We supply growers of greenhouse asparagus, who can't find enough hands for the daily picking. We need a tracked robot that drives along the aisles by itself, picks the ripe spears and collects them in a crate.

1. Volume and cost: 50 machines a year. Aim for 12,000 euros each, for parts and assembly.
2. Aisle: at most 450 mm wide and 1,400 mm long. Whatever reaches for the spears may stand out over the beds. At most 75 kg without crop.
3. Travel: follow a white strip in the middle of the aisle, on damp soil, by day and night, at 0.2 m/s or more. Climb a 10 degree ramp with a full crate.
4. Crop: spears up to 20 mm thick and 0.1 kg, in a row on each side, 550 to 650 mm from the strip. Find the ripe ones, cut them 20 to 150 mm above the aisle floor, and don't bruise them.
5. Crate: the growers' own, 432 x 302 x 148 mm over all, with 80 N of spears. It must lift off by hand.
6. Energy: 10 hours on one charge, from a battery of 25.6 V nominal, which suits the growers' chargers.
7. Surroundings: 0 to 40 °C, spray, mud, and short trips outdoors.
8. Emergency stop: it must cut the power to every drive, even if any one contact sticks.
9. Power failure: the machine must stand still on the ramp, and two people must be able to tow it away. Whatever holds the spear may sink slowly, by no more than 100 mm.
10. Service: a farm mechanic must be able to change any cable of the picking gear without cutting or soldering, and clean the air filter without tools.

The designer's answer:

**What the brief comes down to**

The laden cart weighs 65 kg × 9.81 + 80 N = 718 N. On the ramp it needs 718 × (sin 10° + 0.1 for soft ground) = 196 N of pull. The hardest pick is low: at 20 mm above the floor, between 550 and 650 mm out, on either side.

**1. The crate rides ahead, the battery behind**

One arm in the middle can serve both rows and the crate. I consider putting the crate on the hull's lid. The lid is only about 370 mm long for a 432 mm crate, the crate's rim would stand at 505 mm, above the arm's shoulder at 374, and every service job would start with unloading. So the crate sits low in front, on a tray raised 9.5° at its front, between lips.

That load hangs ahead of the first road wheel: 80 N × 0.38 m = 30 N m. The 9.8 kg battery at the rear answers with 96 N × 0.42 m = 40 N m.

**2. Steel where the tracks pull, no moulds of our own**

A moulded shell would shed water well, but its tools would be shared by only 50 machines a year. The hull is laser-cut, bent and powder-coated sheet. Walls, rails and bulkhead are 3 mm S235, since 75 kg leaves room for cheap steel. Floor, deck and nose are 5052 aluminium. The hull is 240 mm wide over its walls.

**3. Two motors that pass each other**

Each track is bought 08B roller chain with rubber blocks; a moulded belt would need its own tool. A 60 W gear motor drives each through a 54:18 spur stage, rated 11.5 N m at a sprocket of 60.7 mm pitch radius. Both give 2 × 11.5 / 0.0607 = 379 N, against 196 needed. At 230°/s the cart does 0.24 m/s.

End to end, motors and gear cases would need 2 × (132 + 39) = 342 mm, and the hull has 234 inside. The cases are therefore turned to different angles, and the motors lie past each other.

A jack screw tensions each chain at the rear idler. Bracket and wall share the load on its axle. If the clamp at the wall slips, the bracket alone sees an estimated 165 MPa at peak torque, against a yield of 235.

**4. An arm that reaches the floor beside the track**

The upper arm is 415 mm, the forearm 400. With the hand level, the grip lies 189 mm beyond the wrist's pitch axis and 59 below it. For the far, low spear the wrist is 461 mm out and 273 below the shoulder, so 536 mm away, well within both links. The near, low spear sets the limit: the wrist must pitch 95° of its 100°.

Both links are 25 × 25 × 2 mm aluminium tube. They are light, and the leads run inside them.

**5. Springs instead of bigger servos**

With the blade near the floor, the arm loads the shoulder with an estimated 7.5 N m. Two bus servos of 10.6 N m stall, used at a third, give 7.1. Larger geared joints with brakes would do it, and would hold without power, but several of them would eat much of the 12,000 euros. I add two tension springs at the shoulder, and two smaller ones at the elbow. In a typical cut, with the arm leaning 50°, the shoulder's pair gives 2 × 72 N × 42 mm = 6.0 N m.

The springs' pull must not bend the servo shafts, so shoulder and elbow turn on trunnions in 688 ball bearings.

| Axis | Needs | Has, rated / peak |
|---|---|---|
| Base | 0.34 kg m² to swing, estimated | 4.1 / 12.2 N m: 12 rad/s² at rated torque |
| Shoulder | 2.9 N m stretched out with a spear, after its springs, estimated | 7.1 / 21.2 N m |
| Elbow | 3.2 N m stretched out with a spear, after its springs, estimated | 3.5 / 10.6 N m: under a tenth to spare, so forearm and hand must be weighed before release |
| Wrist pitch | 0.6 N m with a spear, estimated | 1.4 / 4.1 N m |
| Yaw, roll | less than pitch | 1.4 / 4.1 N m |
| Grip | 8.4 N × 54 mm = 0.45 N m, plus the cut | 1.4 / 4.1 N m |

The base turns in a crossed roller bearing under the deck, behind a lip seal.

**6. Hold softly, then shear**

The spear must be held before it is cut. Two 20 mm foam pads close on it; a 20 mm spear squeezes each by 8 mm, or 40%. At 15 kPa over 20 × 28 mm that is 8.4 N. The same movement closes two hardened blades under the pads, which lap by 4 mm. The fixed finger is milled aluminium, because it is the shear's anvil. The moving one is printed PA12.

**7. Eyes, air and current**

Two depth cameras on each side look 45° ahead at the row. A line camera and a work lamp sit under the nose.

The battery holds 25.6 V × 40 Ah = 1,024 Wh. At 99 W on average that lasts 10.3 h.

Air enters under the tail, rises, and passes a foam mat and a fan. It leaves through two slots under the lid's front edge. The mat stands loose in its box and pulls out upwards.

Each of the stop button's two contacts drops its own relay. The relays lie in series and feed the track drivers and the arm's converter. A third relay first charges their rail through 6.8 ohm. Branched off ahead of both stop relays, that resistor could still pass 25.6 V / 6.8 ohm = 3.8 A after a stop if its relay stuck. So it must branch off between them, its relay must drop with the second one's button contact, and the second stop relay may close only once the rail is charged. The model's circuit doesn't have this yet: it charges the rail before either stop relay closes.

**8. Leads that can be drawn out**

A shared cable with branches would be shorter, but one break would mean rewiring the arm. Each large servo and the wrist has its own lead, plugged at both ends, threaded through openings of 12 mm or more. Below the base the arm's leads hang in a free loop, 430 mm long, which takes the twist. A plugged junction at the wrist feeds the four small servos.

**Making**

- Sheet: laser cut and bent, with clinch nuts; hull and arm sheet is powder coated, except the anodised wrist frames and the bare carriers of the electronics.
- Arm: yoke, gussets, tubes, straps, saddle and fork are TIG welded, then coated.
- Milled 6061: gear cases and covers, base plate, turntable, post blocks, bearing arms.
- Turned: stainless axles, shafts and trunnions; acetal wheels.
- Hobbed: steel gears, and a brass pinion at the base.
- Sintered PA12: camera holders, filter box, moving finger. At 50 sets a year none repays a mould.
- Bought: tracks, sprockets, motors, servos, bearings, battery, computer, cameras, crate.

**Assembly**

1. Build each track drive on the bench and screw it to its wall from outside.
2. Join floor, walls, cross member, bulkhead, rails and axles. Add the rear panels, seal their seam, and close the nose.
3. Fit sprockets, wheels and idlers; lay on and tension the chains; add the guards.
4. Put in battery, filter box with fan, and electronics.
5. Build the arm base under the deck and lower both in. Set the shoulder servos on the turntable, with their screws still loose.
6. Add the upper arm, then the posts with their bearings, and hook the shoulder's springs. Tighten the shoulder servos last, so that the bearings set their place.
7. Add forearm and hand, shim each fork, hook the elbow's springs, thread the leads and seal the hub.
8. Fit cameras, tray, board roof, mat, lid and crate. Test the stop circuit and teach each axis its zero.

For service the lid lifts off three 20 N magnets.

**Check against the brief**

1. Cost: not costed; parts and assembly must be priced, with the arm's missing brakes, before release. Sheet without moulds, bought chain, and springs with small servos serve it.
2. Width: met, 395 mm over the idler brackets and about 400 over the camera leads. Length: met, about 1,260 mm over the stop button. Mass: met, about 65 kg. The parked hand stands about 300 mm from the centre line, over the bed.
3. Speed: met, 0.24 m/s. Ramp: met by calculation, 379 N against 196. Line following and grip on mud: to be tested.
4. Reach: met at all four corners of the range, with 5° of wrist travel left at the nearest low spear. Finding spears, cutting force and bruising: to be tested.
5. Crate: it fits between the tray's lips. Lifting off by hand: not shown; the nose leaves only about 12 mm behind the crate's rim, too little for fingers at the rear hand hole. The tray must move forward, for which the length has room.
6. Voltage: met. Ten hours: not shown; 10.3 h by calculation without the arm's brakes leaves 3% for cold and ageing, and either can cost the battery more. The average load must fall or the battery grow; then to be tested.
7. Spray and temperature: to be tested. The charge socket is dead until a charger is plugged in, but has no cap yet and must get one against mud.
8. Emergency stop: **missed** as drawn, since a stuck charging relay can still feed the drives 3.8 A. Its resistor must move between the stop relays, as told above. Then, if the first stop relay or its button contact sticks, the second stop relay and the charging relay open; if any other contact sticks, the first stop relay opens. To be tested with each contact held closed in turn.
9. Standing still: met; each spring brake holds 0.3 × 26 × 3 = 23 N m at the sprocket, and the ramp asks for 4. Towing: to be tested; a lever under the lid frees both brakes, and the front axle takes a strap. Sinking: **missed**. The servos have no brakes. Along the picking path the links may settle by 10°, over 100 mm at the hand; stretched out, the arm may sink by an estimated 450 mm, damped by a short across its supply. The unsprung hand droops too, and from the parked pose may come to lie on the track. Before release shoulder, elbow and wrist pitch must get spring brakes that close without power, on the servos' motor shafts: ahead of its 272:1 gears the elbow's has only 3.2 / 272 = 0.012 N m to hold. Their size, torque, weight and price have to be worked out: the elbow's servo has only 3.5 − 3.2 = 0.3 N m to spare for a brake at the wrist, and ten hours leave 1,024 / 10 − 99 = 3.4 W for all the coils. The model still lacks these brakes.
10. Service: met; the five servo leads from the hull are plugged at both ends, the small servos' tails are changed together with their plugged junction, and the mat needs no tool.

design.py (build123d, millimetres) builds the pieces and their assembly, and ends with product, the parts list, where each made piece names the folder of its shop programs. Its other words: bodies: what moves as one, the first standing still; joins: how the copies of a body hold; joints: a tree, each at 0 in the pose drawn; stops: copies that meet at the end of a range; couples: gears, screws, belts and cables; rolls: how it runs on the floor; springs: their two ends; cables: drawn only; order: each copy with the way it comes from, and how far; show: about six seconds of the product at work; along: threaded on before the wire is fixed; carries: the load of its use; yearly: how many are made in a year; spec: the ratings, loads, sizes and flows of such a product; drives: what moves each axis; tools: tool points with their payload. Part 1 of 6:

FILE: design.py
"""Tracked asparagus harvesting robot: a sheet-metal cart on two block chains, with a crate ahead and a spring-balanced six-axis arm."""
import math
from functools import cache

from build123d import *

# The crate end is the front (-x), the left side is -y, and the arm's base axis is z.

# ---------------------------------------------------------------- sheet and holes
PLATE, SHEET = 3, 2
BEND_RADIUS = {PLATE: 4, SHEET: 2}
PLATE_BEND, SHEET_BEND = PLATE + BEND_RADIUS[PLATE], SHEET + BEND_RADIUS[SHEET]  # outside radii
RELIEF = 4
CLEAR = {2: 2.4, 2.5: 2.9, 3: 3.4, 4: 4.5, 5: 5.5, 6: 6.6}  # ISO 273 medium
SINK = {2.5: 6, 4: 8, 5: 10}  # counterbores for socket heads
LEAD_IN = 0.5
CLINCH = {4: (5.4, 7.9, 2), 5: (6.4, 8.7, 2), 6: (8.7, 11, 4)}  # self-clinching nuts: hole, body, height
INSERTS = {3: (4, 4, 8), 4: (5, 8, 9)}  # heat-set inserts: diameter, length, depth of the hole
STANDOFF_HOLE = 4.2  # self-clinching standoffs M3
GROMMETS, GROMMET_FLANGE = {16: (12, 21), 20: (15, 25)}, 2  # hole: bore, outside
WASHER_T = 1.6  # ISO 7089 M6

# ---------------------------------------------------------------- hull
HALF = 120  # half the width over the walls
INNER = HALF - PLATE
NOSE_X, SEAM_X, STEP_X, LID_END, TAIL_X = -250, -100, 104, 462, 535
BELLY_Z, DECK_Z, LID_Z, PANEL_Z, KEEL_Z = 120, 317, 357, 338, 88
FLOOR_Z = BELLY_Z + 2 * PLATE
WALL_FRONT, WALL_TOP, KEEL_X = NOSE_X + PLATE, LID_Z - SHEET, 444
TAIL = [(495, PANEL_Z), (TAIL_X, 305), (TAIL_X, 135), (522, KEEL_Z)]
WALL_FLANGE, FLANGE_Y = 28, 102
FLOOR_HALF, FLOOR_LIP = 112, 32
NOSE_SKIRT, SEAM_GAP, LID_LIP = 55, 1, 12
VENT_W, VENT_H, VENT_Y, VENT_Z = 80, 5, 60, 338
INLET_X, INLET_Y, INLET_W, FILTER_MAT = (495, 503, 511), (-75, -5), 60, (92, 28, 6)  # air comes in under the tail, drops its grit as it rises there, and leaves by the vents
FAN_Y, FAN_Z, FAN_W, FAN_T, FAN_BORE, FAN_HUB, FAN_PITCH, FAN_OPENING = -28, 303, 50, 15, 47, 25, 40, 46
AIR_WINDOW_W, AIR_WINDOW_Z, INLET_MAT = 80, (268, 304), (88, 72)  # the window in the bulkhead lies below the panels' lips; the mat's width and height
FILTER_Z, FILTER_DEEP, FILTER_WALL, FILTER_FRONT, FILTER_LEDGE, FILTER_EAR, FILTER_BOSS = (264, 330), 15, 2, 4, 3, 14, 9
BEAD_W, BEAD_H = 6, 3  # sealant over the seam between bulkhead and panels
TAPE_T = 1.5  # sponge tape in the seams, before it is squeezed
DRAIN_D, DRAIN_X, DRAIN_Y = 8, (-110, 150), 75
CROSS_X, CROSS_FLANGE, CROSS_Z, CROSS_H = 45, 35, 177, 90
CROSS_BOLT_X, CROSS_BOLT_PITCH = 22, 56
BULKHEAD_X, BULKHEAD_FLANGE, BULKHEAD_SHOULDER = 457, 28, 330
BULKHEAD_BOLT_X, BULKHEAD_BOLT_Z = 472, (240, 320)
PANEL_SPLIT, PANEL_GAP, PANEL_LIP, PANEL_FOOT_X = 40, 1, 30, 466
PANEL_SCREW_Y = (-90, 26, 58, 95)
SOCKET_Y, LAMP_Y, LAMP_UP, ROCKER_Y, STOP_Y = -84, -27, 4, -1, 82
SOCKET_THREAD, LAMP_THREAD, STOP_THREAD, PANEL_PLAY = 20, 8, 22, 0.3  # stop button: IEC 60947-5-1, hole of 22.3
PANEL_BARREL = 22
ROCKER_SWITCH_L = 32  # rim length, in front of the panel
ROCKER_SWITCH_W = 25  # rim width
ROCKER_SWITCH_RIM = 2.2  # rim thickness
ROCKER_SWITCH_CUT_L = 30.2  # cut-out length
ROCKER_SWITCH_CUT_W = 22.2  # cut-out width
ROCKER_SWITCH_PANEL_MIN = 0.8  # thinnest panel
ROCKER_SWITCH_PANEL_MAX = 3  # thickest panel
ROCKER_SWITCH_DEPTH = 17  # body depth behind the panel's front, without the tabs
ROCKER_SWITCH_TILT = 8  # tilt of the rocker to either side
ROCKER_SWITCH_TAB_W = 6.3  # width of the push-on tabs
ROCKER_SWITCH_TAB_L = 9  # length of the tabs
ROCKER_SWITCH_TABS = [[0, -5.5], [0, 5.5], [10, -5.5], [10, 5.5]]  # tabs' places, x and y
ROCKER_HOLE = (ROCKER_SWITCH_CUT_W, ROCKER_SWITCH_CUT_L + 0.2)
CATCH_X, CATCH_W, CATCH_REACH, CATCH_SCREW_Z = 447, 18, 30, (288, 308, 328)
CATCH_HOLE = 4  # lets the catch be set until its magnet touches the lid
MAGNET_D, MAGNET_H, MAGNET_TAP, MAGNET_TAB_X = 16, 7, 6, 120
LEAD_X, LEAD_Z, LEAD_HOLE = 148, 279, 20  # where the camera leads enter the wall
TAIL_LEAD_Y, TAIL_LEAD_Z = 94, 215
RELEASE_X, RELEASE_Z, RELEASE_STUD, RELEASE_STUD_X, RELEASE_STUD_Z = 131, 332, 4, (24, 50), -12  # the brakes' release lever: its pivot, and its flush studs from there
RELEASE_HALF, RELEASE_FOOT, RELEASE_W, RELEASE_L, RELEASE_GRIP, RELEASE_OUTLETS = 11, 18, 22, 80, (9, 17), (-5.5, 5.5)
RAIL_LOW, RAIL_NOSE_Z, RAIL_MARGIN = 52, 86, 25
FLOOR_SCREW_X = (-228, -60, 70, 210, 428)

# ---------------------------------------------------------------- tray and crate
TRAY_X, TRAY_Z, TRAY_TILT = -271.5, 164, 9.5
TRAY_L, TRAY_HALF, TRAY_LIP, TRAY_CORNER, TRAY_STOP = 450, 158, 48, 66, 12
ARM_TIP, ARM_STEP, ARM_FLANGE, ARM_EAR = (-708, 203), (-456, 150), 25, 11
BEARER_AT, BEARER_W, BEARER_DROP, BEARER_BOLT, BOLT_PAD = (-400, -56), 36, 25, 15, (34, 18)
CRATE_L, CRATE_W, CRATE_H, CRATE_WALL, CRATE_R = 418, 288, 148, 2.5, 18
CRATE_RIM, CRATE_BAND, CRATE_RIB, CRATE_FOOT, CRATE_WAIST = 7, 26, 3, 4, 63
CRATE_RIBS_X, CRATE_RIBS_Y, CRATE_CORNER_RIB, CRATE_GUSSET = (76, 170), (54, 108), 22, 32
CRATE_SLOT, CRATE_PITCH, CRATE_GRIP, CRATE_PAIRS = (4.5, 11), (9.5, 16), (96, 24), (1, 2, 6, 7)  # the middle field's lowest row has these slots only

# ---------------------------------------------------------------- running gear
TRACK_Y = 153
CHAIN_PITCH, CHAIN_LINKS = 12.7, 128  # ISO 606 08B-1
CHAIN_ROLLER, CHAIN_H, CHAIN_B1, CHAIN_B2, CHAIN_W = 8.51, 11.8, 7.75, 11.3, 14.6
BLOCK_W, BLOCK_H, BLOCK_BASE, BLOCK_TOP, BLOCK_CROWN, BLOCK_CHANNEL = 52, 20, 23, 18, 6, 17
SPROCKET_X, SPROCKET_Z, SPROCKET_TEETH = -180, 185, 30
SPROCKET_R = CHAIN_PITCH / 2 / math.sin(math.pi / SPROCKET_TEETH)
SPROCKET_OD, SPROCKET_T, SPROCKET_HUB, SPROCKET_L = 126.9, 7.2, 80, 30
WHEEL_D, WHEEL_W, WHEEL_GROOVE, WHEEL_HUB, WHEEL_BORE = 100, 44, 18, 48, 24  # the chain has 1.7 of play a side in the groove
WHEEL_DISH, WHEEL_RIM, WHEEL_EDGE = 3, 9, 1.5
WHEEL_Z = BLOCK_H + WHEEL_D / 2
WHEEL_X = [-103 + 146 * k for k in range(4)]
WHEEL_BEARING = (12, 28, 8)  # 6001
WHEEL_SEAT = WHEEL_BEARING[1] - 0.1  # still tight when the acetal is warm
WHEEL_SPAN = WHEEL_W - 2 * WHEEL_DISH  # over both bearings
AXLE_D, AXLE_SEAT, AXLE_THREAD, AXLE_TAP = 16, WHEEL_BEARING[0] - 0.02, 6, 20
AXLE_END = TRACK_Y + WHEEL_SPAN / 2 - 0.5
SPACER_BORE = 12.2
AXLE_SPACER, BEARING_SPACER, IDLER_SPACER = TRACK_Y - WHEEL_SPAN / 2 - HALF, WHEEL_SPAN - 2 * WHEEL_BEARING[2], 5
IDLER_Z = 166
YOKE_HALF, YOKE_H, YOKE_BASE, YOKE_EAR_R = WHEEL_SPAN / 2 + IDLER_SPACER, 44, WHEEL_D / 2 + 2, 10
IDLER_HEAD_D, IDLER_FLATS, IDLER_HEAD, SLOT_PLAY = 25, 20, PLATE - 0.3, 0.3
IDLER_WASHER = (13, 24, 2.5)  # ISO 7089 M12; it keeps the bracket 3.5 from the blocks
IDLER_SHANK = 2 * YOKE_HALF + 3 * PLATE + IDLER_WASHER[2] - 0.5
BRACKET_Y = TRACK_Y + YOKE_HALF + 2 * PLATE + IDLER_WASHER[2]
BRACKET_FRONT, BRACKET_WEB, BRACKET_END, BRACKET_H, BRACKET_LIP = 286, 337, 462, 48, 15
BRACKET_BOLT_X, BRACKET_BOLT_Z, IDLER_SLOT, JACK_L = (297, 321), 14, (390, 440), 50
IDLER_PLATE_H, GUIDE_END, GUIDE_SCREW = BRACKET_H + 2 * PLATE_BEND, 456, (428, 23)  # behind the idler
GUARD_Y, GUARD_R, GUARD_TIP, GUARD_X, GUARD_Z, GUARD_FOOT = 189, 59, (-190, 108), -111, (148, 214), 23

# ---------------------------------------------------------------- track drive; z runs inboard from the wall, x toward the motor
MODULE, BACKLASH = 1.5, 0.1
GEAR_TEETH, PINION_TEETH = 54, 18
CENTRES = MODULE * (GEAR_TEETH + PINION_TEETH) / 2
MOTOR_ANGLES = (30, 120)  # staggered, so that the two motors pass each other
CASE_R, CASE_LOBE, CASE_H, CASE_FLOOR, CASE_NOSE_D, CASE_NOSE = 56, 33, 24, 4, 58, 17
CASE_ROOM, CASE_PINION_ROOM, CASE_BOLTS = 43.5, 19, 50
CASE_DOWELS, DOWEL_D, DOWEL_L, DOWEL_HOLE = [(-CASE_BOLTS, 0), (CENTRES + 26, 0)], 5, 12, 8
DOWEL_SLOT, DOWEL_SLOT_W = [(CASE_DOWELS[1][0] + shift, 0) for shift in (-1, 1)], DOWEL_D + 0.04  # the second dowel only clocks the cover
COVER_T, COVER_SEAT, COVER_RELIEF, COVER_RELIEF_DEPTH, COVER_SINK = 15, 12.2, 34, 0.8, 6
OUTER_BEARING, INNER_BEARING, SHAFT_SEAL = (25, 47, 12), (20, 42, 12), (24, 40, 7)  # 6005, 6004, DIN 3760
CASE_SEAT = OUTER_BEARING[1] - 0.02
COLLAR_D, GEAR_AT, GEAR_W, GEAR_HUB = 30, 6, 15, 30
SPROCKET_AT = INNER - TRACK_Y
SHAFT_SHOULDER = SPROCKET_AT + SPROCKET_T / 2
SHAFT_TIP, SHAFT_END, SHAFT_THREAD, SHAFT_TAP = SHAFT_SHOULDER - SPROCKET_L + 0.6, CASE_H + INNER_BEARING[2], 8, 18
SHAFT_D, SEAT_OVER = INNER_BEARING[0], 0.012  # both inner rings sit on m5
KEY_W, KEY_L, KEY_DEPTH, KEYWAY_TO = 6, 14, 3.5, 12.8  # DIN 6885 A
KEYS_AT = (SHAFT_SHOULDER - SPROCKET_L / 2, (GEAR_AT + CASE_H) / 2)
MOTOR_D, MOTOR_GEARHEAD, MOTOR_L, MOTOR_BOSS, MOTOR_BOLTS = 56, 52, 132, 32, 22
BOWDEN, BOWDEN_BEND = 5, 10  # the cables that open the brakes by hand: diameter, and bend radius in diameters
MOTOR_SHAFT, MOTOR_SHAFT_L, MOTOR_KEY, MOTOR_KEYWAY_TO = 10, 32, 3, 6.4
PINION_AT, PINION_W, PINION_HUB, PINION_L, PINION_SCREW_AT = 5, 17, 22, 28, 23

# ---------------------------------------------------------------- cameras and electrics
SHELF_Z, SHELF_X, SHELF_Y, SHELF_FOOT_X, SHELF_FOOT_Z, SHELF_BOLT_Z = 297, (48, 116), 178, (12, 128), 254, (263, 283)
SHELF_STUD = (116, 279)  # flush in the shelf
HOLDER_AT, HOLDER_TURN = (84, 154), 45
CAMERA_W, CAMERA_H, CAMERA_T, CAMERA_R, CAMERA_PITCH, CAMERA_Z, CAMERA_SCREWS = 29, 99, 20, 5, 33, 35, 45
HOLDER_WALL, HOLDER_BACK, HOLDER_STEM, HOLDER_BAND_Z, HOLDER_EAR = 2, 4, (-4, 7), 108, 14
HOLDER_FOOT, HOLDER_FOOT_Y, HOLDER_FOOT_H, HOLDER_SCREWS, HOLDER_SCREW_Y = 52, (-7, 16), 11, 36, (-2, 11)
ANTENNA, ANTENNA_Z, ANTENNA_PLUG = (44, 18, 3), 22, 6.5  # stuck on the stem of each plastic holder; its SMA socket
BATTERY_L, BATTERY_W, BATTERY_H = 280, 168, 135
BRIDGE_X, BRIDGE_HALF, BRIDGE_SCREW_X, BRIDGE_TONGUE, PAD_T, PAD_SQUEEZE = (222, 415), 110, (245, 392), 50, 6, 2
BRIDGE_Z = FLOOR_Z + BATTERY_H + PAD_T - PAD_SQUEEZE + SHEET
BUFFER_D, BUFFER_H, BUFFER_TAP, BUFFER_X, BUFFER_Y = 15, 15, 4, (236, 402), 72
RACK_X, RACK_HALF, RACK_TIES, RACK_Z = (158, 420), 82, (170, 198, 258, 298), BRIDGE_Z + BUFFER_H + SHEET
COMPUTER, COMPUTER_X, COMPUTER_SCREWS = (110, 120, 44), 360, (80, 90)
BOARD_L, BOARD_W, BOARD_T, BOARD_X, BOARD_INSET, BOARD_HOLE, STANDOFF_H = 140, 140, 1.6, 230, 5, 3.2, 8
BOARD_PROP, ROOF_H, ROOF_EAVES, ROOF_POST = (-12, -29), 55, 8, (5.5, 6)  # a fifth standoff between the plugs; a post's flats and threads
PLUG_H = 25  # the plugs stand so high on the board; the thickest lead needs 28 more to bend
MODULE_Y, DRIVER, CONVERTER, MODULE_EAR = 52, (70, 56, 27), (74, 54, 32), 5
LINE_X, LINE_CAMERA_Y, WORK_LAMP_Y, POD, POD_SCREWS, POD_HOLE, POD_GLAND_D, POD_GLAND = -205, 0, 52, (42, 30, 24), 30, 18, 9, 6  # the hole passes a USB plug
SOCKET_DEPTH, CAMERA_PLUG, STOP_THREAD_L, CONTACTS_DEEP = 4, 9, 14, 34
BOARD_PLUGS = {  # on the control board
    "battery": (-48, 62), "main switch": (42, 63), "computer supply": (54, 63), "charger": (44, 26.5), "pilot lamp": (64, 24), "work lamp": (64, 14), "stop": (64, 0),
    "computer": (64, -34), "fan": (35, -64), "left motor": (-60, 42), "right motor": (-60, 27), "arm supply": (-60, 10), "arm rail": (-14, -16),
    **{lead: (-59.5, -10.5 - 10.25 * row) for row, lead in enumerate(("base", "right shoulder", "wrist", "elbow", "left shoulder"))}}

# ---------------------------------------------------------------- bus servos; the output turns about z, the tail lies at +x
LARGE = dict(nose=13.75, tail=44.75, half=16.75, face=22, horn=26, circle=11, screws=8, thread=2.5, face_holes=((22, 40), 12.5), side_holes=((22, 34), 12), socket=10)
SMALL = dict(nose=11.25, tail=35.25, half=14.25, face=17, horn=20.5, circle=8, screws=4, thread=2, face_holes=((28,), 10), side_holes=((4, 16), 8), socket=26)
HORN_T, HORN_SUNK, HORN_TAP, CASE_TAP, TAIL_HOLES = 2, 3.5, 5, 5, 8
LARGE_HORN, SMALL_HORN = LARGE["face"] + HORN_T, SMALL["face"] + HORN_T
HORN_RECESS, HORN_RECESS_DEPTH, HORN_PILOT_OVER, HORN_PILOT_BORE = 6, 2, 0.08, 4  # a tight bush centres each link on its horn
SHIM = 0.5  # a bent fork goes on with this much room a side; shims of 0.2 to 0.8 are picked to fill it
LARGE_SHIM_D, SMALL_SHIM_D, BRACKET_PLAY = 29, 23, 0.1
LARGE_FORK, SMALL_FORK = LARGE_HORN + SHIM, SMALL_HORN + SHIM  # half the width inside a fork
BUS_SOCKET = (8, 6.5)  # the plugs on the arm's leads are 10.3 over their corners
# Shoulder and elbow turn on trunnions in ball bearings of their own, which take the springs' pull off the servos. Heights count from a fork's outer face
PIVOT_BEARING, PIVOT_GAP, PIVOT_SEAT_DEPTH = (8, 16, 5), 5.5, 5.2  # 688; the gap before the seat is for the horn screws' heads
PIVOT_RELIEF, PIVOT_RELIEF_DEPTH, PIVOT_OPENING = 13, 0.3, 9  # the seat's floor clears the inner ring and shields it; the opening passes a drift
PIVOT_SEAT, PIVOT_BEARING_AT = PIVOT_BEARING[1] - 0.01, PIVOT_GAP + PIVOT_SEAT_DEPTH - PIVOT_BEARING[2]
TRUNNION_T, TRUNNION_COLLAR, TRUNNION_FLOAT, TRUNNION_PILOT_L = 2, 10, 0.5, 5

# ---------------------------------------------------------------- arm base
BASE_TOP, BASE_T, BASE_X, BASE_HALF, BASE_SEAT, BASE_SCREW_XY = DECK_Z - PLATE, 12, (-58, 92), 58, 3, 47
SLEW_BORE, SLEW_OD, SLEW_H, SLEW_ROLLERS, SLEW_INNER, SLEW_OUTER, SLEW_SINK = 35, 95, 15, 33, 22.5, 41.5, 4.4  # crossed roller bearing
SLEW_TOP = BASE_TOP - BASE_T + BASE_SEAT
BASE_SEAL = (55, 72, 8)
TABLE_Z, TABLE_T, TABLE_X, TABLE_Y, TABLE_CORNER, TABLE_SEAT, TABLE_SINK = 329, 8, 40, 92, 14, 1.5, 4.5
HUB_DISC, HUB_DISC_T, HUB_PILOT, HUB_BORE, HUB_MOUTH, DECK_HOLE = 100, 4, 5, 27, 38, 60
HUB_H = TABLE_Z - TABLE_T + TABLE_SEAT - SLEW_TOP
SERVO_LEAD, WRIST_LEAD = 4.5, 6
HUB_LEADS = {"left shoulder": (-8, SERVO_LEAD), "elbow": (-3, SERVO_LEAD), "wrist": (2.5, WRIST_LEAD), "right shoulder": (8, SERVO_LEAD)}  # y and diameter of the leads that rise through the hub
HUB_LEAD_X, HUB_LEAD_OUT = 6, 23  # where they rise, and where they leave the turntable at 45 degrees
TABLE_SLOT, HUB_POCKET = (14, 24, 22), 5  # cable way: from x, to x, width; it goes this deep into the hub
BASE_GEAR_TEETH, BASE_PINION_TEETH, BASE_GEAR_W, BASE_PINION_W = 48, 40, 10, 8
BASE_CENTRES = MODULE * (BASE_GEAR_TEETH + BASE_PINION_TEETH) / 2
BASE_HORN_Z = BASE_TOP - BASE_T - LARGE["face"] - LARGE_HORN
BASE_GEAR_L = SLEW_TOP - SLEW_H - BASE_HORN_Z + (BASE_GEAR_W + BASE_PINION_W) / 2
BASE_SERVO_SINK = 4
PINION_BEARING, PINION_OPENING, PINION_PIN_D, PINION_PIN_L = (8, 16, 5), 12, 10, 20  # 688
CARRIER_HALF, CARRIER_POST_Y, CARRIER_NOSE, CARRIER_ARM_T, CARRIER_H, CARRIER_TAP = 16, (-58, -36), 12, 10, 66.5, 12
CARRIER_POINTS, CARRIER_DOWELS, CARRIER_SINK = [(-8, -41.5), (8, -52.5)], [(8, -41.5), (-8, -52.5)], 4.5
STOP_PIN_D, STOP_PIN_L, STOP_PIN_IN, STOP_PIN_ANGLE, STOP_SLEEVE = 8, 28, 9, 225, (4.2, 12, 12)  # sleeve: bore, outside, length; they meet 144 degrees each way

# ---------------------------------------------------------------- shoulder, links and elbow
SHOULDER_Z = LARGE["tail"] + 0.5  # the servos hang on their feet, clear of the turntable, and find their place from the bearings
SHOULDER_RANGE, ELBOW_RANGE = (-91, 21), (-72, 72)  # from stop to stop; the controller keeps a degree or two off them
FOOT_W, FOOT_H, FOOT_L, FOOT_SCREW, FOOT_SOLE = 32, 28, 21, (30, 6), (22, 6.5)  # the sole is narrower, up to this height, for the leads
POST_Y, POST_W, POST_H, POST_LIP, POST_FOOT, POST_PIN_Z = 90, 50, 221, 17, (36, 30), 210
POST_BLOCK_W, POST_BLOCK_Y, POST_BLOCK_H, POST_BLOCK_TAP = POST_W - 2 * PLATE - 0.5, (LARGE["face"] + LARGE_FORK + PLATE + PIVOT_GAP, POST_Y - PLATE), 32, 11
POST_LUG_HALF, POST_LUG_T = 12, 8  # the lug that holds a shoulder bearing
SHOULDER_STOP_R, SHOULDER_STOP_D, SHOULDER_STOP_L, SHOULDER_STOP_IN, EAR_TOOTH_R, EAR_HEEL = 21, 6, 20, 11, 24, 12  # a dowel under the axis runs between two teeth of the yoke's ear
POST_SCREW, POST_SIDE_SCREW, POST_WEB_SCREW = (12, 69), ((76, 8), (62, 21)), (11, 14)
SHOULDER_HALF, SHOULDER_TOP, SHOULDER_DEEP, EAR_R = LARGE["face"] + LARGE_FORK, 31, 21, 15.5
GUSSET_HALF, GUSSET_H, GUSSET_HEEL = 48, 50, 9
TUBE, TUBE_WALL, TUBE_R, CABLE_HOLE, CABLE_IN_Z, CABLE_OUT_Z = 25, 2, 1, 16, 54, 369
SHOULDER_SPRING_Y, ROD_D, ROD_EYE_D, ROD_EYE_L, ROD_CLIP = 59, 8, 12, 12, (7, 14, 0.9)  # DIN 6799 clips
ROD_X, ROD_Z = -TUBE / 2 - SHEET - ROD_EYE_D / 2, SHOULDER_TOP + ROD_EYE_D / 2  # ahead of the tube, so that the springs already lift with the arm upright
PIN_D, PIN_NECK, PIN_TAP, GROOVE_W, GROOVE_END = 12, 5, 12, 3, 4
POST_PIN_L = POST_Y - PLATE - SHOULDER_SPRING_Y + GROOVE_END
THREADING_HOLE, YOKE_DRAIN, BUSH_HOLE, SADDLE_HOLE_X = 12, 4, 14, 45.5
LEAD_BUSH = (12, 20, 1)  # bore, and its flange's diameter and thickness
STRAP_W, STRAP_L = 22, 45
UPPER_ARM, ELBOW_OFFSET, FOREARM = 415, 41, 400
SADDLE_X, SADDLE_LOW, SADDLE_TOP, SADDLE_HALF = (17.5, 58), 27.5, 17, LARGE["face"] + SHIM + PLATE
CHEEK_TIP, CHEEK_TIP_R, CHEEK_LIP, CHEEK_BACK = (44, 104), 9, 14, 62
BEARING_ARM_Y, BEARING_ARM_T, BEARING_ARM_BOSS, BEARING_ARM_END, BEARING_ARM_HALF = SADDLE_HALF + SHEET, 12, 11.5, 45, 17.5
BEARING_ARM_SINK, BEARING_ARM_WINDOW, STOP_LEG_R, STOP_LEG_W = 6, (31, 16), 33, 8  # the window's x and diameter; the fork's bobbin runs between two legs
FORK_BASE, FORK_PIN, FORK_LOBE_R = 43, (-21, 16), 8
BOBBIN_D, BOBBIN_L, BOBBIN_NECK, BOBBIN_BORE = 11, 25, 7, 4.2
ELBOW_SPRING_Y = LARGE_FORK + PLATE + BOBBIN_L - GROOVE_END
SHOULDER_SPRING, ELBOW_SPRING = (2.2, 18, 45, 129), (1.8, 16, 35, 86)  # wire, outer diameter, active coils, free length
SHOULDER_SPRING_TENSION = 25  # newtons of initial tension, wound into the closed coils; the elbow's springs have none
FOREARM_HOLE = 336

# ---------------------------------------------------------------- wrist and hand
WRIST_FORK_BASE, WRIST_FORK_H, WRIST_EAR_R = 24, 26, 11.5
PLUG_HEAD, PLUG_HEAD_T, PLUG_L, PLUG_PLAY, PLUG_SCREWS, PLUG_CROSS, PLUG_TAP = 32, 6, 22, 0.3, 6.5, 14, 8
FOREARM_END = FOREARM - WRIST_FORK_BASE - PLUG_HEAD_T
BRACKET_BASE, BRACKET_TOE = SMALL["tail"] + 3 + SHEET, 23
WRIST_LINK, WRIST_DROP = BRACKET_BASE + SMALL["tail"], SMALL_HORN + BRACKET_BASE
FINGER_TIP, FINGER_ROOT, FINGER_STEM, FINGER_H, FINGER_BACK, FINGER_SCREW = -72, -36, -19, 41, 25, (-24, 8)
FINGER_LIP, FINGER_T, FINGER_TAIL, STEM_H, BLADE_TAP = SMALL["half"], 5.5, (21, 11), 28, 8  # the shut fingers stand a servo's width apart
LEVER_Y, LEVER_X = FINGER_BACK + SHEET, (-36, -4)
GRIP_PAD, GRIP_PAD_R, GRIP_PAD_Z, GRIP_PAD_PLAY = (30, 28, 20), 4, 4, 0.3  # long, high, thick; its lower edge lies 11.5 above the cut
GRIP_PAD_Y = 2
BLADE_L, BLADE_W, BLADE_T, BLADE_LAP, BLADE_GAP, BLADE_ANGLE, BLADE_SCREW = 32, 25, 1, 2, 0.3, 20, (9, 20)  # the gap is set in the fingers' screw holes
GRIP_X = (FINGER_TIP + FINGER_ROOT) / 2
JUNCTION, JUNCTION_L, JUNCTION_W, JUNCTION_BOSS = Vector(-10, -30, -24), 20, 12, 6  # where the four tails leave the wrist's junction

# ---------------------------------------------------------------- the parked pose; every joint's zero
BASE_TURN, SHOULDER_LEAN, ELBOW_FOLD, WRIST_LIFT = 47, 7, -68, 57


# ================================================================ places
def seats(way, points):
    """A place at each point, with its z along way: the side from which a screw comes."""
    return [Location(Plane(point, z_dir=way)) for point in points]


def way_of(place):
    return Plane(place).z_dir


def both(places):
    """The places on the left, then their mirror images on the right."""
    flip = lambda v: (v.X, -v.Y, v.Z)
    return places + [Location(Plane(flip(p.position), z_dir=flip(way_of(p)))) for p in places]


def within(frame, places):
    return [frame * place for place in places]


def sunk(places, depth):
    return [place * Pos(0, 0, -depth) for place in places]


def behind(places, grip):
    """Where the nut sits for each screw, facing the other way."""
    return [place * Rot(180, 0, 0) for place in sunk(places, grip)]


def ring(radius, count, start=0):
    return [(radius * math.cos(a), radius * math.sin(a)) for a in (math.radians(start + 360 * k / count) for k in range(count))]


def corners(x, y):
    return [(-x, -y), (x, -y), (x, y), (-x, y)]


def level(points, z, way=1):
    return seats((0, 0, way), [(x, y, z) for x, y in points])


def horn_seats(servo, grip, side=1):
    return level(ring(servo["circle"], servo["screws"]), side * (servo["face"] + HORN_T + grip), side)


def horn_faces(servo, sides=(1, -1)):
    """The middle of a servo's horn, and of its idler disc."""
    return [(Pos() if side > 0 else FLIP) * Pos(0, 0, servo["face"] + HORN_T) for side in sides]


def face_seats(servo, grip, side=1):
    xs, y = servo["face_holes"]
    return level([(x, s * y) for x in xs for s in (-1, 1)], side * (servo["face"] + grip), side)


def side_seats(servo, grip, side=1):
    xs, z = servo["side_holes"]
    return seats((0, side, 0), [(x, side * (servo["half"] + grip), s * z) for x in xs for s in (-1, 1)])


def tail_seats(servo, grip):
    return seats((1, 0, 0), [(servo["tail"] + grip, y, z) for y, z in corners(TAIL_HOLES, TAIL_HOLES)])


def bus_sockets(servo):
    return [frame((servo["socket"], side * servo["half"], 0), (0, 0, 1), (0, side, 0)) for side in (-1, 1)]


def frame(origin, x_dir, z_dir):
    return Location(Plane(origin, x_dir, z_dir))


def track_runs(idler_x):
    """The chain's way over sprocket, idler and the end road wheels: for each wheel its centre, radius,
    the angle at which the chain meets it, the pitches that lie on it, and the straight run after it."""
    wheels = [(SPROCKET_X, SPROCKET_Z, SPROCKET_R), (idler_x, IDLER_Z, WHEEL_D / 2), (WHEEL_X[-1], WHEEL_Z, WHEEL_D / 2), (WHEEL_X[0], WHEEL_Z, WHEEL_D / 2)]
    leave, straight = [], []
    for (x, z, r), (u, w, s) in zip(wheels, wheels[1:] + wheels[:1]):
        span = math.hypot(u - x, w - z)
        leave.append(math.atan2(w - z, u - x) + math.acos((r - s) / span))
        straight.append(math.sqrt(span ** 2 - (r - s) ** 2) / CHAIN_PITCH)
    return [(Vector(x, z), r, leave[k - 1], (leave[k - 1] - leave[k]) % math.tau / (2 * math.asin(CHAIN_PITCH / 2 / r)), straight[k]) for k, (x, z, r) in enumerate(wheels)]


def taut_idler():
    """Where the jack screw sets the idler for the chain to lie taut."""
    x = sum(IDLER_SLOT) / 2
    for _ in range(12):
        x += (CHAIN_LINKS - sum(run[3] + run[4] for run in track_runs(x))) * CHAIN_PITCH / 2
    return x


IDLER_X = taut_idler()
LEFT, RIGHT, UP, DOWN, FRONT, BACK = (0, -1, 0), (0, 1, 0), (0, 0, 1), (0, 0, -1), (-1, 0, 0), (1, 0, 0)
FLIP = Rot(180, 0, 0)
ACROSS = Rot(90, 0, 0)  # lays a piece's z to the left

TRAY = Pos(TRAY_X, 0, TRAY_Z) * Rot(0, TRAY_TILT, 0)
PANEL = frame(((TAIL[0][0] + TAIL[1][0]) / 2, 0, (TAIL[0][1] + TAIL[1][1]) / 2), RIGHT, (TAIL[0][1] - TAIL[1][1], 0, TAIL[1][0] - TAIL[0][0]))
LAMP = PANEL * Pos(LAMP_Y, LAMP_UP, 0)
FAN = frame((BULKHEAD_X - FILTER_DEEP, FAN_Y, FAN_Z), RIGHT, FRONT)
FILTER_MATS = [frame((STEP_X, side * VENT_Y, VENT_Z), RIGHT, BACK) for side in (-1, 1)]
INLET_FILTER = frame((BULKHEAD_X, FAN_Y, FILTER_Z[0] + FILTER_WALL + INLET_MAT[1] / 2), RIGHT, FRONT)
RELEASE = Pos(RELEASE_X, -INNER, RELEASE_Z)
DRIVES = [frame((SPROCKET_X, side * INNER, SPROCKET_Z), (math.cos(math.radians(a)), 0, math.sin(math.radians(a))), (0, -side, 0)) for side, a in zip((-1, 1), MOTOR_ANGLES)]
SHAFT_TURNS = (0, 180 / SPROCKET_TEETH)
SHAFTS = [drive * Rot(0, 0, turn) for drive, turn in zip(DRIVES, SHAFT_TURNS)]
MOTORS = [drive * Pos(CENTRES, 0, CASE_H + COVER_T) * FLIP * Rot(0, 0, a - MOTOR_ANGLES[0]) for drive, a in zip(DRIVES, MOTOR_ANGLES)]
PINIONS = [drive * Pos(CENTRES, 0, PINION_AT) * Rot(0, 0, (180 - turn * GEAR_TEETH) / PINION_TEETH) for drive, turn in zip(DRIVES, SHAFT_TURNS)]
ROAD_WHEELS = both(seats(LEFT, [(x, -TRACK_Y, WHEEL_Z) for x in WHEEL_X]))
IDLERS = both(seats(LEFT, [(IDLER_X, -TRACK_Y, IDLER_Z)]))
WHEELS = ROAD_WHEELS + IDLERS
TENSIONERS = [Pos(0, 0, IDLER_Z), Pos(0, 0, IDLER_Z) * FLIP]
HOLDERS = [Pos(HOLDER_AT[0], -HOLDER_AT[1], SHELF_Z) * Rot(0, 0, -HOLDER_TURN), Pos(*HOLDER_AT, SHELF_Z) * Rot(0, 0, 180 + HOLDER_TURN)]
CAMERAS = [Pos(side * CAMERA_PITCH / 2, -HOLDER_BACK / 2, CAMERA_Z + CAMERA_H / 2) * ACROSS for side in (-1, 1)]
ANTENNAS = [holder * Pos(0, HOLDER_STEM[0], ANTENNA_Z) * ACROSS for holder in HOLDERS]
DRIVERS = [frame((CROSS_X - PLATE, y, CROSS_Z), RIGHT, FRONT) for y in (-MODULE_Y, MODULE_Y)]
CONVERTERS = [frame((CROSS_X, y, CROSS_Z), UP, BACK) for y in (-MODULE_Y, MODULE_Y)]
PODS = [frame((LINE_X, y, FLOOR_Z - PLATE), RIGHT, DOWN) for y in (LINE_CAMERA_Y, WORK_LAMP_Y)]
BOARD = Pos(BOARD_X, 0, RACK_Z - SHEET + STANDOFF_H)
ROOF = BOARD * Pos(0, 0, BOARD_T + ROOF_H)
BATTERY_X = BULKHEAD_X - BATTERY_L
BATTERY_SOCKET = frame((BATTERY_X - 18, 0, FLOOR_Z + 90), RIGHT, FRONT)
COMPUTER_SOCKETS = [[frame((x, side * COMPUTER[1] / 2, COMPUTER[2] / 2), BACK, (0, side, 0)) for x in (-36, -12, 12, 36)] for side in (-1, 1)]
ANTENNA_SOCKETS = [frame((0, side * COMPUTER[1] / 2, 0.75 * COMPUTER[2]), BACK, (0, side, 0)) for side in (-1, 1)]
DRIVER_SOCKETS = [frame((x, -DRIVER[1] / 2, 13), BACK, LEFT) for x in (-10, 10)]
CONVERTER_SOCKETS = [frame((CONVERTER[1] / 2, y, 16), RIGHT, BACK) for y in (-25, 25)]
MOTOR_SOCKET = frame((MOTOR_D / 2, 0, 26 - MOTOR_L), RIGHT, BACK)
MOTOR_RELEASE = MOTOR_SOCKET * Pos(0, 12, 0)
JUNCTION_SOCKET = frame(JUNCTION + Vector(JUNCTION_L, 0, 0), RIGHT, BACK)
CAMERA_SOCKET = frame((0, -CAMERA_H / 2 - CAMERA_PLUG, CAMERA_T / 2), BACK, LEFT)

# The arm's frames, each at its joint. With all angles at zero the upper arm stands upright and the rest points to -x.
TABLE = Pos(0, 0, TABLE_Z) * Rot(0, 0, BASE_TURN)
SHOULDER = TABLE * Pos(0, 0, SHOULDER_Z) * Rot(0, SHOULDER_LEAN, 0)
ELBOW_SEAT = SHOULDER * Pos(-ELBOW_OFFSET, 0, UPPER_ARM)
ELBOW = ELBOW_SEAT * Rot(0, ELBOW_FOLD, 0)
WRIST_SEAT = ELBOW * Pos(-FOREARM, 0, 0)
WRIST = WRIST_SEAT * Rot(0, WRIST_LIFT, 0)
YAW = WRIST * Pos(-WRIST_LINK, 0, 0)
ROLL = YAW * Pos(0, 0, -WRIST_DROP)
HAND = ROLL * Pos(-WRIST_DROP, 0, 0)

BASE_SERVO = Pos(BASE_CENTRES, 0, BASE_HORN_Z + LARGE_HORN) * Rot(0, 0, 90) * FLIP
BASE_GEAR = Pos(0, 0, SLEW_TOP - SLEW_H - BASE_GEAR_L) * Rot(0, 0, BASE_TURN)
BASE_HORN = Pos(BASE_CENTRES, 0, BASE_HORN_Z + LARGE_HORN) * Rot(0, 0, (180 - BASE_TURN * BASE_GEAR_TEETH) / BASE_PINION_TEETH) * FLIP
CARRIER = Pos(BASE_CENTRES, 0, BASE_TOP - BASE_T)
SHOULDER_SERVOS = [frame((0, side * LARGE["face"], 0), DOWN, (0, side, 0)) for side in (-1, 1)]  # about the shoulder axis
SERVO_FEET = [Rot(0, 0, turn) * Pos(0, side * LARGE["face"], 0) for turn in (0, 180) for side in (-1, 1)]
POSTS = [Rot(0, 0, turn) for turn in (0, 180)]
STRAPS = [at * frame((0, side * TUBE / 2, 0), along, (0, side, 0))
          for at, along in ((SHOULDER * Pos(0, 0, UPPER_ARM - SADDLE_LOW), DOWN), (ELBOW * Pos(-FORK_BASE, 0, 0), FRONT)) for side in (-1, 1)]
PITCH_SERVO = frame((0, 0, 0), FRONT, LEFT)
YAW_SERVO = frame((0, 0, 0), BACK, DOWN)
ROLL_SERVO = frame((0, 0, 0), UP, FRONT)
GRIP_SERVO = frame((0, 0, 0), BACK, UP)

# Screw places: in the product's frame for the hull, in the link's or unit's frame for the rest.
HULL_GROMMETS = both(seats(LEFT, [(LEAD_X, -HALF, LEAD_Z)])) + both(seats(FRONT, [(BULKHEAD_X, -TAIL_LEAD_Y, TAIL_LEAD_Z)]))
FLOOR_SCREWS = both(seats(DOWN, [(x, -FLANGE_Y, BELLY_Z - PLATE) for x in FLOOR_SCREW_X]))
NOSE_SCREWS = both(seats(UP, [(x, -FLANGE_Y, DECK_Z) for x in (NOSE_X + 22, SEAM_X - 14)]))
NOSE_FOOT_SCREWS = both(seats(FRONT, [(NOSE_X, -70, FLOOR_Z + 18)]))
DECK_SCREWS = both(seats(UP, [(x, -FLANGE_Y, DECK_Z) for x in (SEAM_X + 14, 0, STEP_X - 22)]))
WALL_BOLTS = both(seats(LEFT, [(CROSS_BOLT_X, -HALF - WASHER_T, CROSS_Z + s * CROSS_BOLT_PITCH / 2) for s in (-1, 1)] + [(BULKHEAD_BOLT_X, -HALF - WASHER_T, z) for z in BULKHEAD_BOLT_Z]))
PANEL_SCREWS = seats(FRONT, [(BULKHEAD_X, y, PANEL_Z - 18) for y in PANEL_SCREW_Y])
PANEL_FOOT_SCREWS = seats(DOWN, [(PANEL_FOOT_X + 10, y, KEEL_Z) for y in PANEL_SCREW_Y])
CATCH_SCREWS = both(seats(LEFT, [(CATCH_X, -HALF, z) for z in CATCH_SCREW_Z]))
MAGNET_SCREWS = both(seats(DOWN, [(CATCH_X, -INNER + 19, WALL_TOP - MAGNET_H - PLATE)])) + level([(MAGNET_TAB_X, 0)], WALL_TOP - MAGNET_H - PLATE, -1)
GUARD_SCREWS = both(seats(LEFT, [(GUARD_X + 13, -HALF - SHEET, z) for z in (GUARD_Z[0] + 12, GUARD_Z[1] - 18)]))
BRACKET_BOLTS = both(seats(LEFT, [(x, -HALF - 3 * PLATE - WASHER_T, IDLER_Z + s * BRACKET_BOLT_Z) for x in BRACKET_BOLT_X for s in (-1, 1)]))
GUIDE_SCREWS = both(seats(LEFT, [(GUIDE_SCREW[0], -HALF - 2 * PLATE, IDLER_Z + s * GUIDE_SCREW[1]) for s in (-1, 1)]))
JACK_SCREWS = both(seats(FRONT, [(IDLER_X - YOKE_BASE - PLATE - JACK_L, -TRACK_Y, IDLER_Z)]))
JACK_NUTS = both(seats(FRONT, [(BRACKET_WEB, -TRACK_Y, IDLER_Z)]))
CASE_POINTS = ring(CASE_BOLTS, 4, 45)
WALL_POINTS = [(SPROCKET_X + x, SPROCKET_Z + z) for x, z in ring(CASE_BOLTS, 4, MOTOR_ANGLES[0] + 45)]
CASE_SCREWS = both(seats(LEFT, [(x, -HALF, z) for x, z in (WALL_POINTS[0], WALL_POINTS[3])]))
TRAY_ARM_SCREWS = both(seats(LEFT, [(x, -HALF - PLATE, z) for x, z in WALL_POINTS[1:3]]))
MOTOR_POINTS = [(CENTRES + x, y) for x, y in ring(MOTOR_BOLTS, 4, 45)]
BEARER_BOLTS = both(seats(LEFT, [(0, -HALF - PLATE - SHEET - WASHER_T, -BEARER_BOLT)]))
BEARER_SCREWS = both(seats(UP, [(0, -80, SHEET)]))
BEARERS = [Pos(x, 0, 0) for x in BEARER_AT]
SHELF_BOLTS = both(seats(LEFT, [(CROSS_BOLT_X, -HALF - PLATE - WASHER_T, z) for z in SHELF_BOLT_Z]))
SHELF_STUDS = both(seats(LEFT, [(SHELF_STUD[0], -HALF - PLATE, SHELF_STUD[1])]))
HOLDER_FOOT_SCREWS = level([(side * HOLDER_SCREWS / 2, y) for side in (-1, 1) for y in HOLDER_SCREW_Y], -PLATE, -1)
CAMERA_BACK_SCREWS = [camera * place for camera in CAMERAS for place in level([(0, side * CAMERA_SCREWS / 2) for side in (-1, 1)], -HOLDER_BACK, -1)]
BRIDGE_SCREWS = both(seats(UP, [(x, -FLANGE_Y, FLOOR_Z + SHEET) for x in BRIDGE_SCREW_X]))
BUFFERS = level([(x, side * BUFFER_Y) for x in BUFFER_X for side in (-1, 1)], BRIDGE_Z)
RACK_SCREWS = sunk(BUFFERS, -BUFFER_H - SHEET)
COMPUTER_POINTS = corners(COMPUTER_SCREWS[0] / 2, COMPUTER_SCREWS[1] / 2)
COMPUTER_SEATS = within(Pos(COMPUTER_X, 0, RACK_Z), level(COMPUTER_POINTS, -SHEET, -1))
BOARD_POINTS = corners(BOARD_L / 2 - BOARD_INSET, BOARD_W / 2 - BOARD_INSET)
FAN_SCREWS = level(corners(FAN_PITCH / 2, FAN_PITCH / 2), FAN_T)
FILTER_HALF = INLET_MAT[0] / 2 + FILTER_WALL
FILTER_SCREWS = seats(FRONT, [(BULKHEAD_X - FILTER_FRONT, FAN_Y + side * (FILTER_HALF + FILTER_EAR / 2), sum(AIR_WINDOW_Z) / 2) for side in (-1, 1)])
RELEASE_STUDS = seats(RIGHT, [(x, -PLATE, RELEASE_STUD_Z) for x in RELEASE_STUD_X])
MODULE_SCREWS = [unit * place for units, size in ((DRIVERS, DRIVER), (CONVERTERS, (CONVERTER[1],))) for unit in units for place in level([(side * (size[0] / 2 + MODULE_EAR), 0) for side in (-1, 1)], PLATE)]
POD_POINTS = [(side * POD_SCREWS / 2, 0) for side in (-1, 1)]
POD_SEATS = [pod * place for pod in PODS for place in level(POD_POINTS, -PLATE, -1)]
BASE_SCREWS = level(corners(BASE_SCREW_XY, BASE_SCREW_XY), DECK_Z)
SLEW_POINTS = ring(SLEW_OUTER, 8, 22.5)
SLEW_SCREWS = level(SLEW_POINTS, SLEW_TOP - SLEW_H + SLEW_SINK, -1)
STOP_SLEEVES = level(SLEW_POINTS[:2], SLEW_TOP - SLEW_H, -1)
STOP_PIN_HOLE = Rot(0, 0, STOP_PIN_ANGLE) * seats(BACK, [(BASE_SEAL[0] / 2, 0, BASE_GEAR_L - STOP_SLEEVE[2] / 2)])[0]
CARRIER_SCREWS = within(CARRIER, level(CARRIER_POINTS, BASE_T - CARRIER_SINK))
CARRIER_DOWEL_HOLES = within(CARRIER, level(CARRIER_DOWELS, 0, -1))
CARRIER_SLOT = [CARRIER_DOWEL_HOLES[1].position + (Vector(CARRIER_DOWELS[1]) - Vector(CARRIER_DOWELS[0])).normalized() * shift for shift in (-1, 1)]  # the second dowel only clocks it
BASE_SERVO_SCREWS = within(BASE_SERVO, face_seats(LARGE, BASE_T - BASE_SERVO_SINK, -1))
TABLE_POINTS, BASE_GEAR_POINTS = ring(SLEW_INNER, 4, 45), ring(SLEW_INNER, 4)
FOOT_SCREWS = level([(FOOT_SCREW[0], side * FOOT_SCREW[1]) for side in (-1, 1)], SHEET)
FOOT_SERVO_SCREWS = seats(BACK, [(LARGE["half"] + SHEET, side * LARGE["side_holes"][1], SHOULDER_Z - x) for x in LARGE["side_holes"][0] for side in (-1, 1)])
POST_SCREWS = level([(side * POST_SCREW[0], -POST_SCREW[1]) for side in (-1, 1)], POST_BLOCK_H)
POST_SIDE_SCREWS = [Location(Plane((side * POST_W / 2, -y, z), z_dir=(side, 0, 0))) for side in (-1, 1) for y, z in POST_SIDE_SCREW]
POST_WEB_SCREWS = seats(LEFT, [(side * POST_WEB_SCREW[0], -POST_Y, POST_WEB_SCREW[1]) for side in (-1, 1)])
POST_PIN_SCREW = seats(LEFT, [(0, -POST_Y, POST_PIN_Z)])
POST_BEARING_SEAT, POST_STOP_HOLE = seats(RIGHT, [(0, -POST_BLOCK_Y[0], z) for z in (SHOULDER_Z, SHOULDER_Z - SHOULDER_STOP_R)])
TRUNNION_GRIP = SHIM + PLATE + TRUNNION_T
SHOULDER_HORN_SCREWS = [servo * place for servo in SHOULDER_SERVOS for place in horn_seats(LARGE, TRUNNION_GRIP)]

ELBOW_HORN_SCREWS = within(ACROSS, horn_seats(LARGE, TRUNNION_GRIP) + horn_seats(LARGE, TRUNNION_GRIP, -1))
ELBOW_CASE_SCREWS = within(ACROSS, face_seats(LARGE, SHIM + PLATE + SHEET) + face_seats(LARGE, SHIM + PLATE + SHEET, -1))
BEARING_ARM_SCREWS = sunk(ELBOW_CASE_SCREWS, BEARING_ARM_SINK - BEARING_ARM_T)
ELBOW_BEARING_SEAT = seats(RIGHT, [(0, -BEARING_ARM_Y - PIVOT_GAP, 0)])[0]
CHEEK_BOBBINS = both(seats(LEFT, [(CHEEK_TIP[0], -LARGE_FORK - PLATE, CHEEK_TIP[1])]))
FORK_BOBBINS = both(seats(LEFT, [(FORK_PIN[0], -LARGE_FORK - PLATE, FORK_PIN[1])]))
PLUG = frame((-FOREARM_END, 0, 0), UP, BACK)
PLUG_POINTS = corners(PLUG_SCREWS, PLUG_SCREWS)
PLUG_CROSS_SCREWS = both(seats(LEFT, [(PLUG_CROSS - FOREARM_END, -TUBE / 2, 0)]))
WRIST_FORK_SCREWS = seats(FRONT, [(WRIST_FORK_BASE - SHEET, y, z) for y, z in PLUG_POINTS])
SMALL_HORN_SCREWS = horn_seats(SMALL, SHIM + SHEET) + horn_seats(SMALL, SHIM + SHEET, -1)
BRACKET_CASE_SCREWS = face_seats(SMALL, BRACKET_PLAY + SHEET) + face_seats(SMALL, BRACKET_PLAY + SHEET, -1)
JUNCTION_SCREW = sunk(BRACKET_CASE_SCREWS[1:2], -JUNCTION_BOSS)
FIXED_FINGER_SCREWS = side_seats(SMALL, FINGER_T)
MOVING_FINGER_SCREWS = seats(LEFT, [(FINGER_SCREW[0], -LEVER_Y, side * FINGER_SCREW[1]) for side in (-1, 1)])
BLADES = [Pos(GRIP_X, 0, -FINGER_H / 2) * FLIP * Pos(0, 0, BLADE_T + BLADE_GAP), Pos(GRIP_X, 0, -FINGER_H / 2 - BLADE_T)]  # moving, fixed
BLADE_POINTS = [(side * BLADE_SCREW[0], BLADE_SCREW[1]) for side in (-1, 1)]


# ================================================================ features that many pieces share
ON_BASE = (Align.CENTER, Align.CENTER, Align.MIN)
UNDER_TOP = (Align.CENTER, Align.CENTER, Align.MAX)


def outline(plane, points):
    """A sketch through the points; a third number rounds that corner."""
    with BuildSketch(plane) as sketch:
        Polygon(*[point[:2] for point in points], align=None)
        for x, y, radius in (point for point in points if len(point) > 2):
            fillet(sketch.vertices().sort_by_distance((x, y, 0))[0], radius)
    return sketch.sketch


def box(x0, x1, y0, y1, radius=0):
    return [(x, y, radius) if radius else (x, y) for x, y in ((x0, y0), (x1, y0), (x1, y1), (x0, y1))]


def plate(plane, points, thick, mode=Mode.ADD):
    extrude(outline(plane, points), thick, dir=plane.z_dir, mode=mode)


def folded(points, thick):
    """The section of a bent strip. The points lie on one face; the metal is to the left of them."""
    path = [Vector(point) for point in points]
    ways = [(b - a).normalized() for a, b in zip(path, path[1:])]
    lefts = [Vector(-way.Y, way.X) for way in ways]
    near, far = [], []
    for k, point in enumerate(path):
        before, after = lefts[max(k - 1, 0)], lefts[min(k, len(lefts) - 1)]
        other = point + (before + after) * (thick / (1 + before.dot(after)))
        turn, inside = before.cross(after).Z, BEND_RADIUS[thick]
        near.append((point.X, point.Y, inside + thick * (turn > 0))[:3 if turn else 2])
        far.append((other.X, other.Y, inside + thick * (turn < 0))[:3 if turn else 2])
    return near + far[::-1]


def flange(start, end, out, toward, thick, reach=0):
    """A right-angle bend off a plate's edge, start to end on the face inside the bend. out leads away from the plate,
    the flange turns toward, and reach is its outside height; without it there is only the bend."""
    start, end, inside = Vector(start), Vector(end), BEND_RADIUS[thick]
    with BuildSketch(Plane(start, out, Vector(out).cross(Vector(toward)))) as section:
        with Locations((0, inside)):
            Circle(inside + thick)
            Circle(inside, mode=Mode.SUBTRACT)
            Rectangle(inside + thick, inside + thick, align=(Align.MIN, Align.MAX), mode=Mode.INTERSECT)
        if reach:
            with Locations((inside, inside)):
                Rectangle(thick, reach - inside - thick, align=(Align.MIN, Align.MIN))
    extrude(section.sketch, (end - start).length, dir=end - start)


def holes(places, d, depth):
    """A hole down from each place."""
    with Locations(*places):
        Cylinder(d / 2, depth, align=UNDER_TOP, mode=Mode.SUBTRACT)


def insert_holes(places, d):
    holes(places, INSERTS[d][0], INSERTS[d][2])


def sockets(places, width, height):
    """The mouth of a keyed socket at each place."""
    with Locations(*places):
        Box(width, height, SOCKET_DEPTH, align=UNDER_TOP, mode=Mode.SUBTRACT)
        with Locations((0, height / 2, 0)):
            Box(width / 3, 1.6, SOCKET_DEPTH, align=UNDER_TOP, mode=Mode.SUBTRACT)


def rod(d, z0, z1, mode=Mode.ADD):
    with Locations((0, 0, z0)):
        Cylinder(d / 2, z1 - z0, align=ON_BASE, mode=mode)


def block(x0, x1, y0, y1, z0, z1, radius=0, mode=Mode.ADD):
    plate(Plane.XY.offset(z0), box(x0, x1, y0, y1, radius), z1 - z0, mode)


def turned(profile):
    """Revolves a profile of diameters and heights about z."""
    revolve(outline(Plane.XZ, [(d / 2, z) for d, z in profile]), Axis.Z)


def tangent(point, radius, side):
    """Where a line from the point touches a circle about the origin."""
    angle = math.atan2(point[1], point[0]) + side * math.acos(radius / math.hypot(*point))
    return radius * math.cos(angle), radius * math.sin(angle)


def ear(plane, a, b, radius, thick):
    """A lug from the edge a-b, which runs anticlockwise about the origin, to a round end there."""
    with BuildSketch(plane) as lug:
        Polygon(tangent(a, radius, -1), a, b, tangent(b, radius, 1), align=None)
        Circle(radius)
    extrude(lug.sketch, thick, dir=plane.z_dir)


def stop_face(angle, pin, side, *radii):
    """Points on the face that a round pin meets when it lies at this angle about the origin; side is 1 if the face lies anticlockwise of the pin."""
    c, s, off = math.cos(math.radians(angle)), math.sin(math.radians(angle)), side * pin / 2
    return [(r * c - off * s, r * s + off * c) for r in radii]


def pivot_seat(place, through):
    """The seat of a trunnion's bearing, with its lead-in and its shoulder."""
    with Locations(place):
        Cone(PIVOT_SEAT / 2, PIVOT_SEAT / 2 + LEAD_IN, LEAD_IN, align=UNDER_TOP, mode=Mode.SUBTRACT)
    holes([place], PIVOT_SEAT, PIVOT_SEAT_DEPTH)
    holes([place], PIVOT_RELIEF, PIVOT_SEAT_DEPTH + PIVOT_RELIEF_DEPTH)
    holes([place], PIVOT_OPENING, through)


def spur_teeth(teeth):
    """Involute teeth of 20 degrees, the first one along +x."""
    pitch = MODULE * teeth / 2
    base, tip, root = pitch * math.cos(math.radians(20)), pitch + MODULE, pitch - 1.25 * MODULE
    involute = lambda r: math.tan(a := math.acos(min(base / r, 1))) - a
    half = lambda r: (math.pi * MODULE / 2 - BACKLASH) / (2 * pitch) + involute(pitch) - involute(r)
    at = lambda r, angle: (r * math.cos(angle), r * math.sin(angle))
    radii = [max(base, root) + (tip - max(base, root)) * k / 4 for k in range(5)]
    with BuildSketch() as wheel:
        with BuildLine():
            for k in range(teeth):
                middle, step = math.tau * k / teeth, math.tau / teeth
                for side in (-1, 1):
                    Spline([at(r, middle + side * half(r)) for r in radii])
                    if base > root:
                        Line(at(root, middle + side * half(base)), at(base, middle + side * half(base)))
                ThreePointArc(at(tip, middle - half(tip)), at(tip, middle), at(tip, middle + half(tip)))
                ThreePointArc(at(root, middle + half(root)), at(root, middle + step / 2), at(root, middle + step - half(root)))
        make_face()
    return wheel.sketch


def mirrored(left):
    with BuildPart() as right:
        add(left)
        mirror(about=Plane.XZ, mode=Mode.REPLACE)
    return right.part


def side_plane(y):
    """The plane at y that faces left; its sketch runs in x and z."""
    return Plane.XZ.offset(-y)


# ================================================================ hull
@cache
def plain_wall():
    low, high, flange_end = BELLY_Z + PLATE_BEND, DECK_Z - PLATE - PLATE_BEND, KEEL_X - RELIEF
    with BuildPart() as wall:
        plate(side_plane(-INNER), [
            (WALL_FRONT, low), (flange_end, low), (flange_end, low + RELIEF, 1.5), (KEEL_X, low + RELIEF, 1.5), (KEEL_X, KEEL_Z, 3),
            *[(*corner, SHEET_BEND) for corner in TAIL[::-1]], (LID_END, PANEL_Z), (LID_END, WALL_TOP), (STEP_X, WALL_TOP),
            (STEP_X, high - RELIEF, 1.5), (STEP_X - RELIEF, high - RELIEF, 1.5), (STEP_X - RELIEF, high), (WALL_FRONT, high)], PLATE)
        flange((WALL_FRONT, -INNER, low), (flange_end, -INNER, low), DOWN, RIGHT, PLATE, WALL_FLANGE)
        flange((WALL_FRONT + RELIEF, -INNER, high), (STEP_X - RELIEF, -INNER, high), UP, RIGHT, PLATE, WALL_FLANGE)
        holes(seats(LEFT, [(SPROCKET_X, -HALF, SPROCKET_Z)]), CASE_NOSE_D + 0.5, PLATE)
        holes(HULL_GROMMETS[:1], LEAD_HOLE, PLATE)
        holes(WALL_BOLTS + CASE_SCREWS + TRAY_ARM_SCREWS + SHELF_STUDS, CLEAR[6], 8)
        holes(FLOOR_SCREWS, CLEAR[5], 8)
        holes(CATCH_SCREWS, CATCH_HOLE, PLATE)
        holes(BRACKET_BOLTS + SHELF_BOLTS, CLINCH[6][0], 14)
        holes(GUARD_SCREWS + BRIDGE_SCREWS + GUIDE_SCREWS, CLINCH[5][0], 9)
        holes(NOSE_SCREWS + DECK_SCREWS, CLINCH[4][0], 7)
    return wall.part
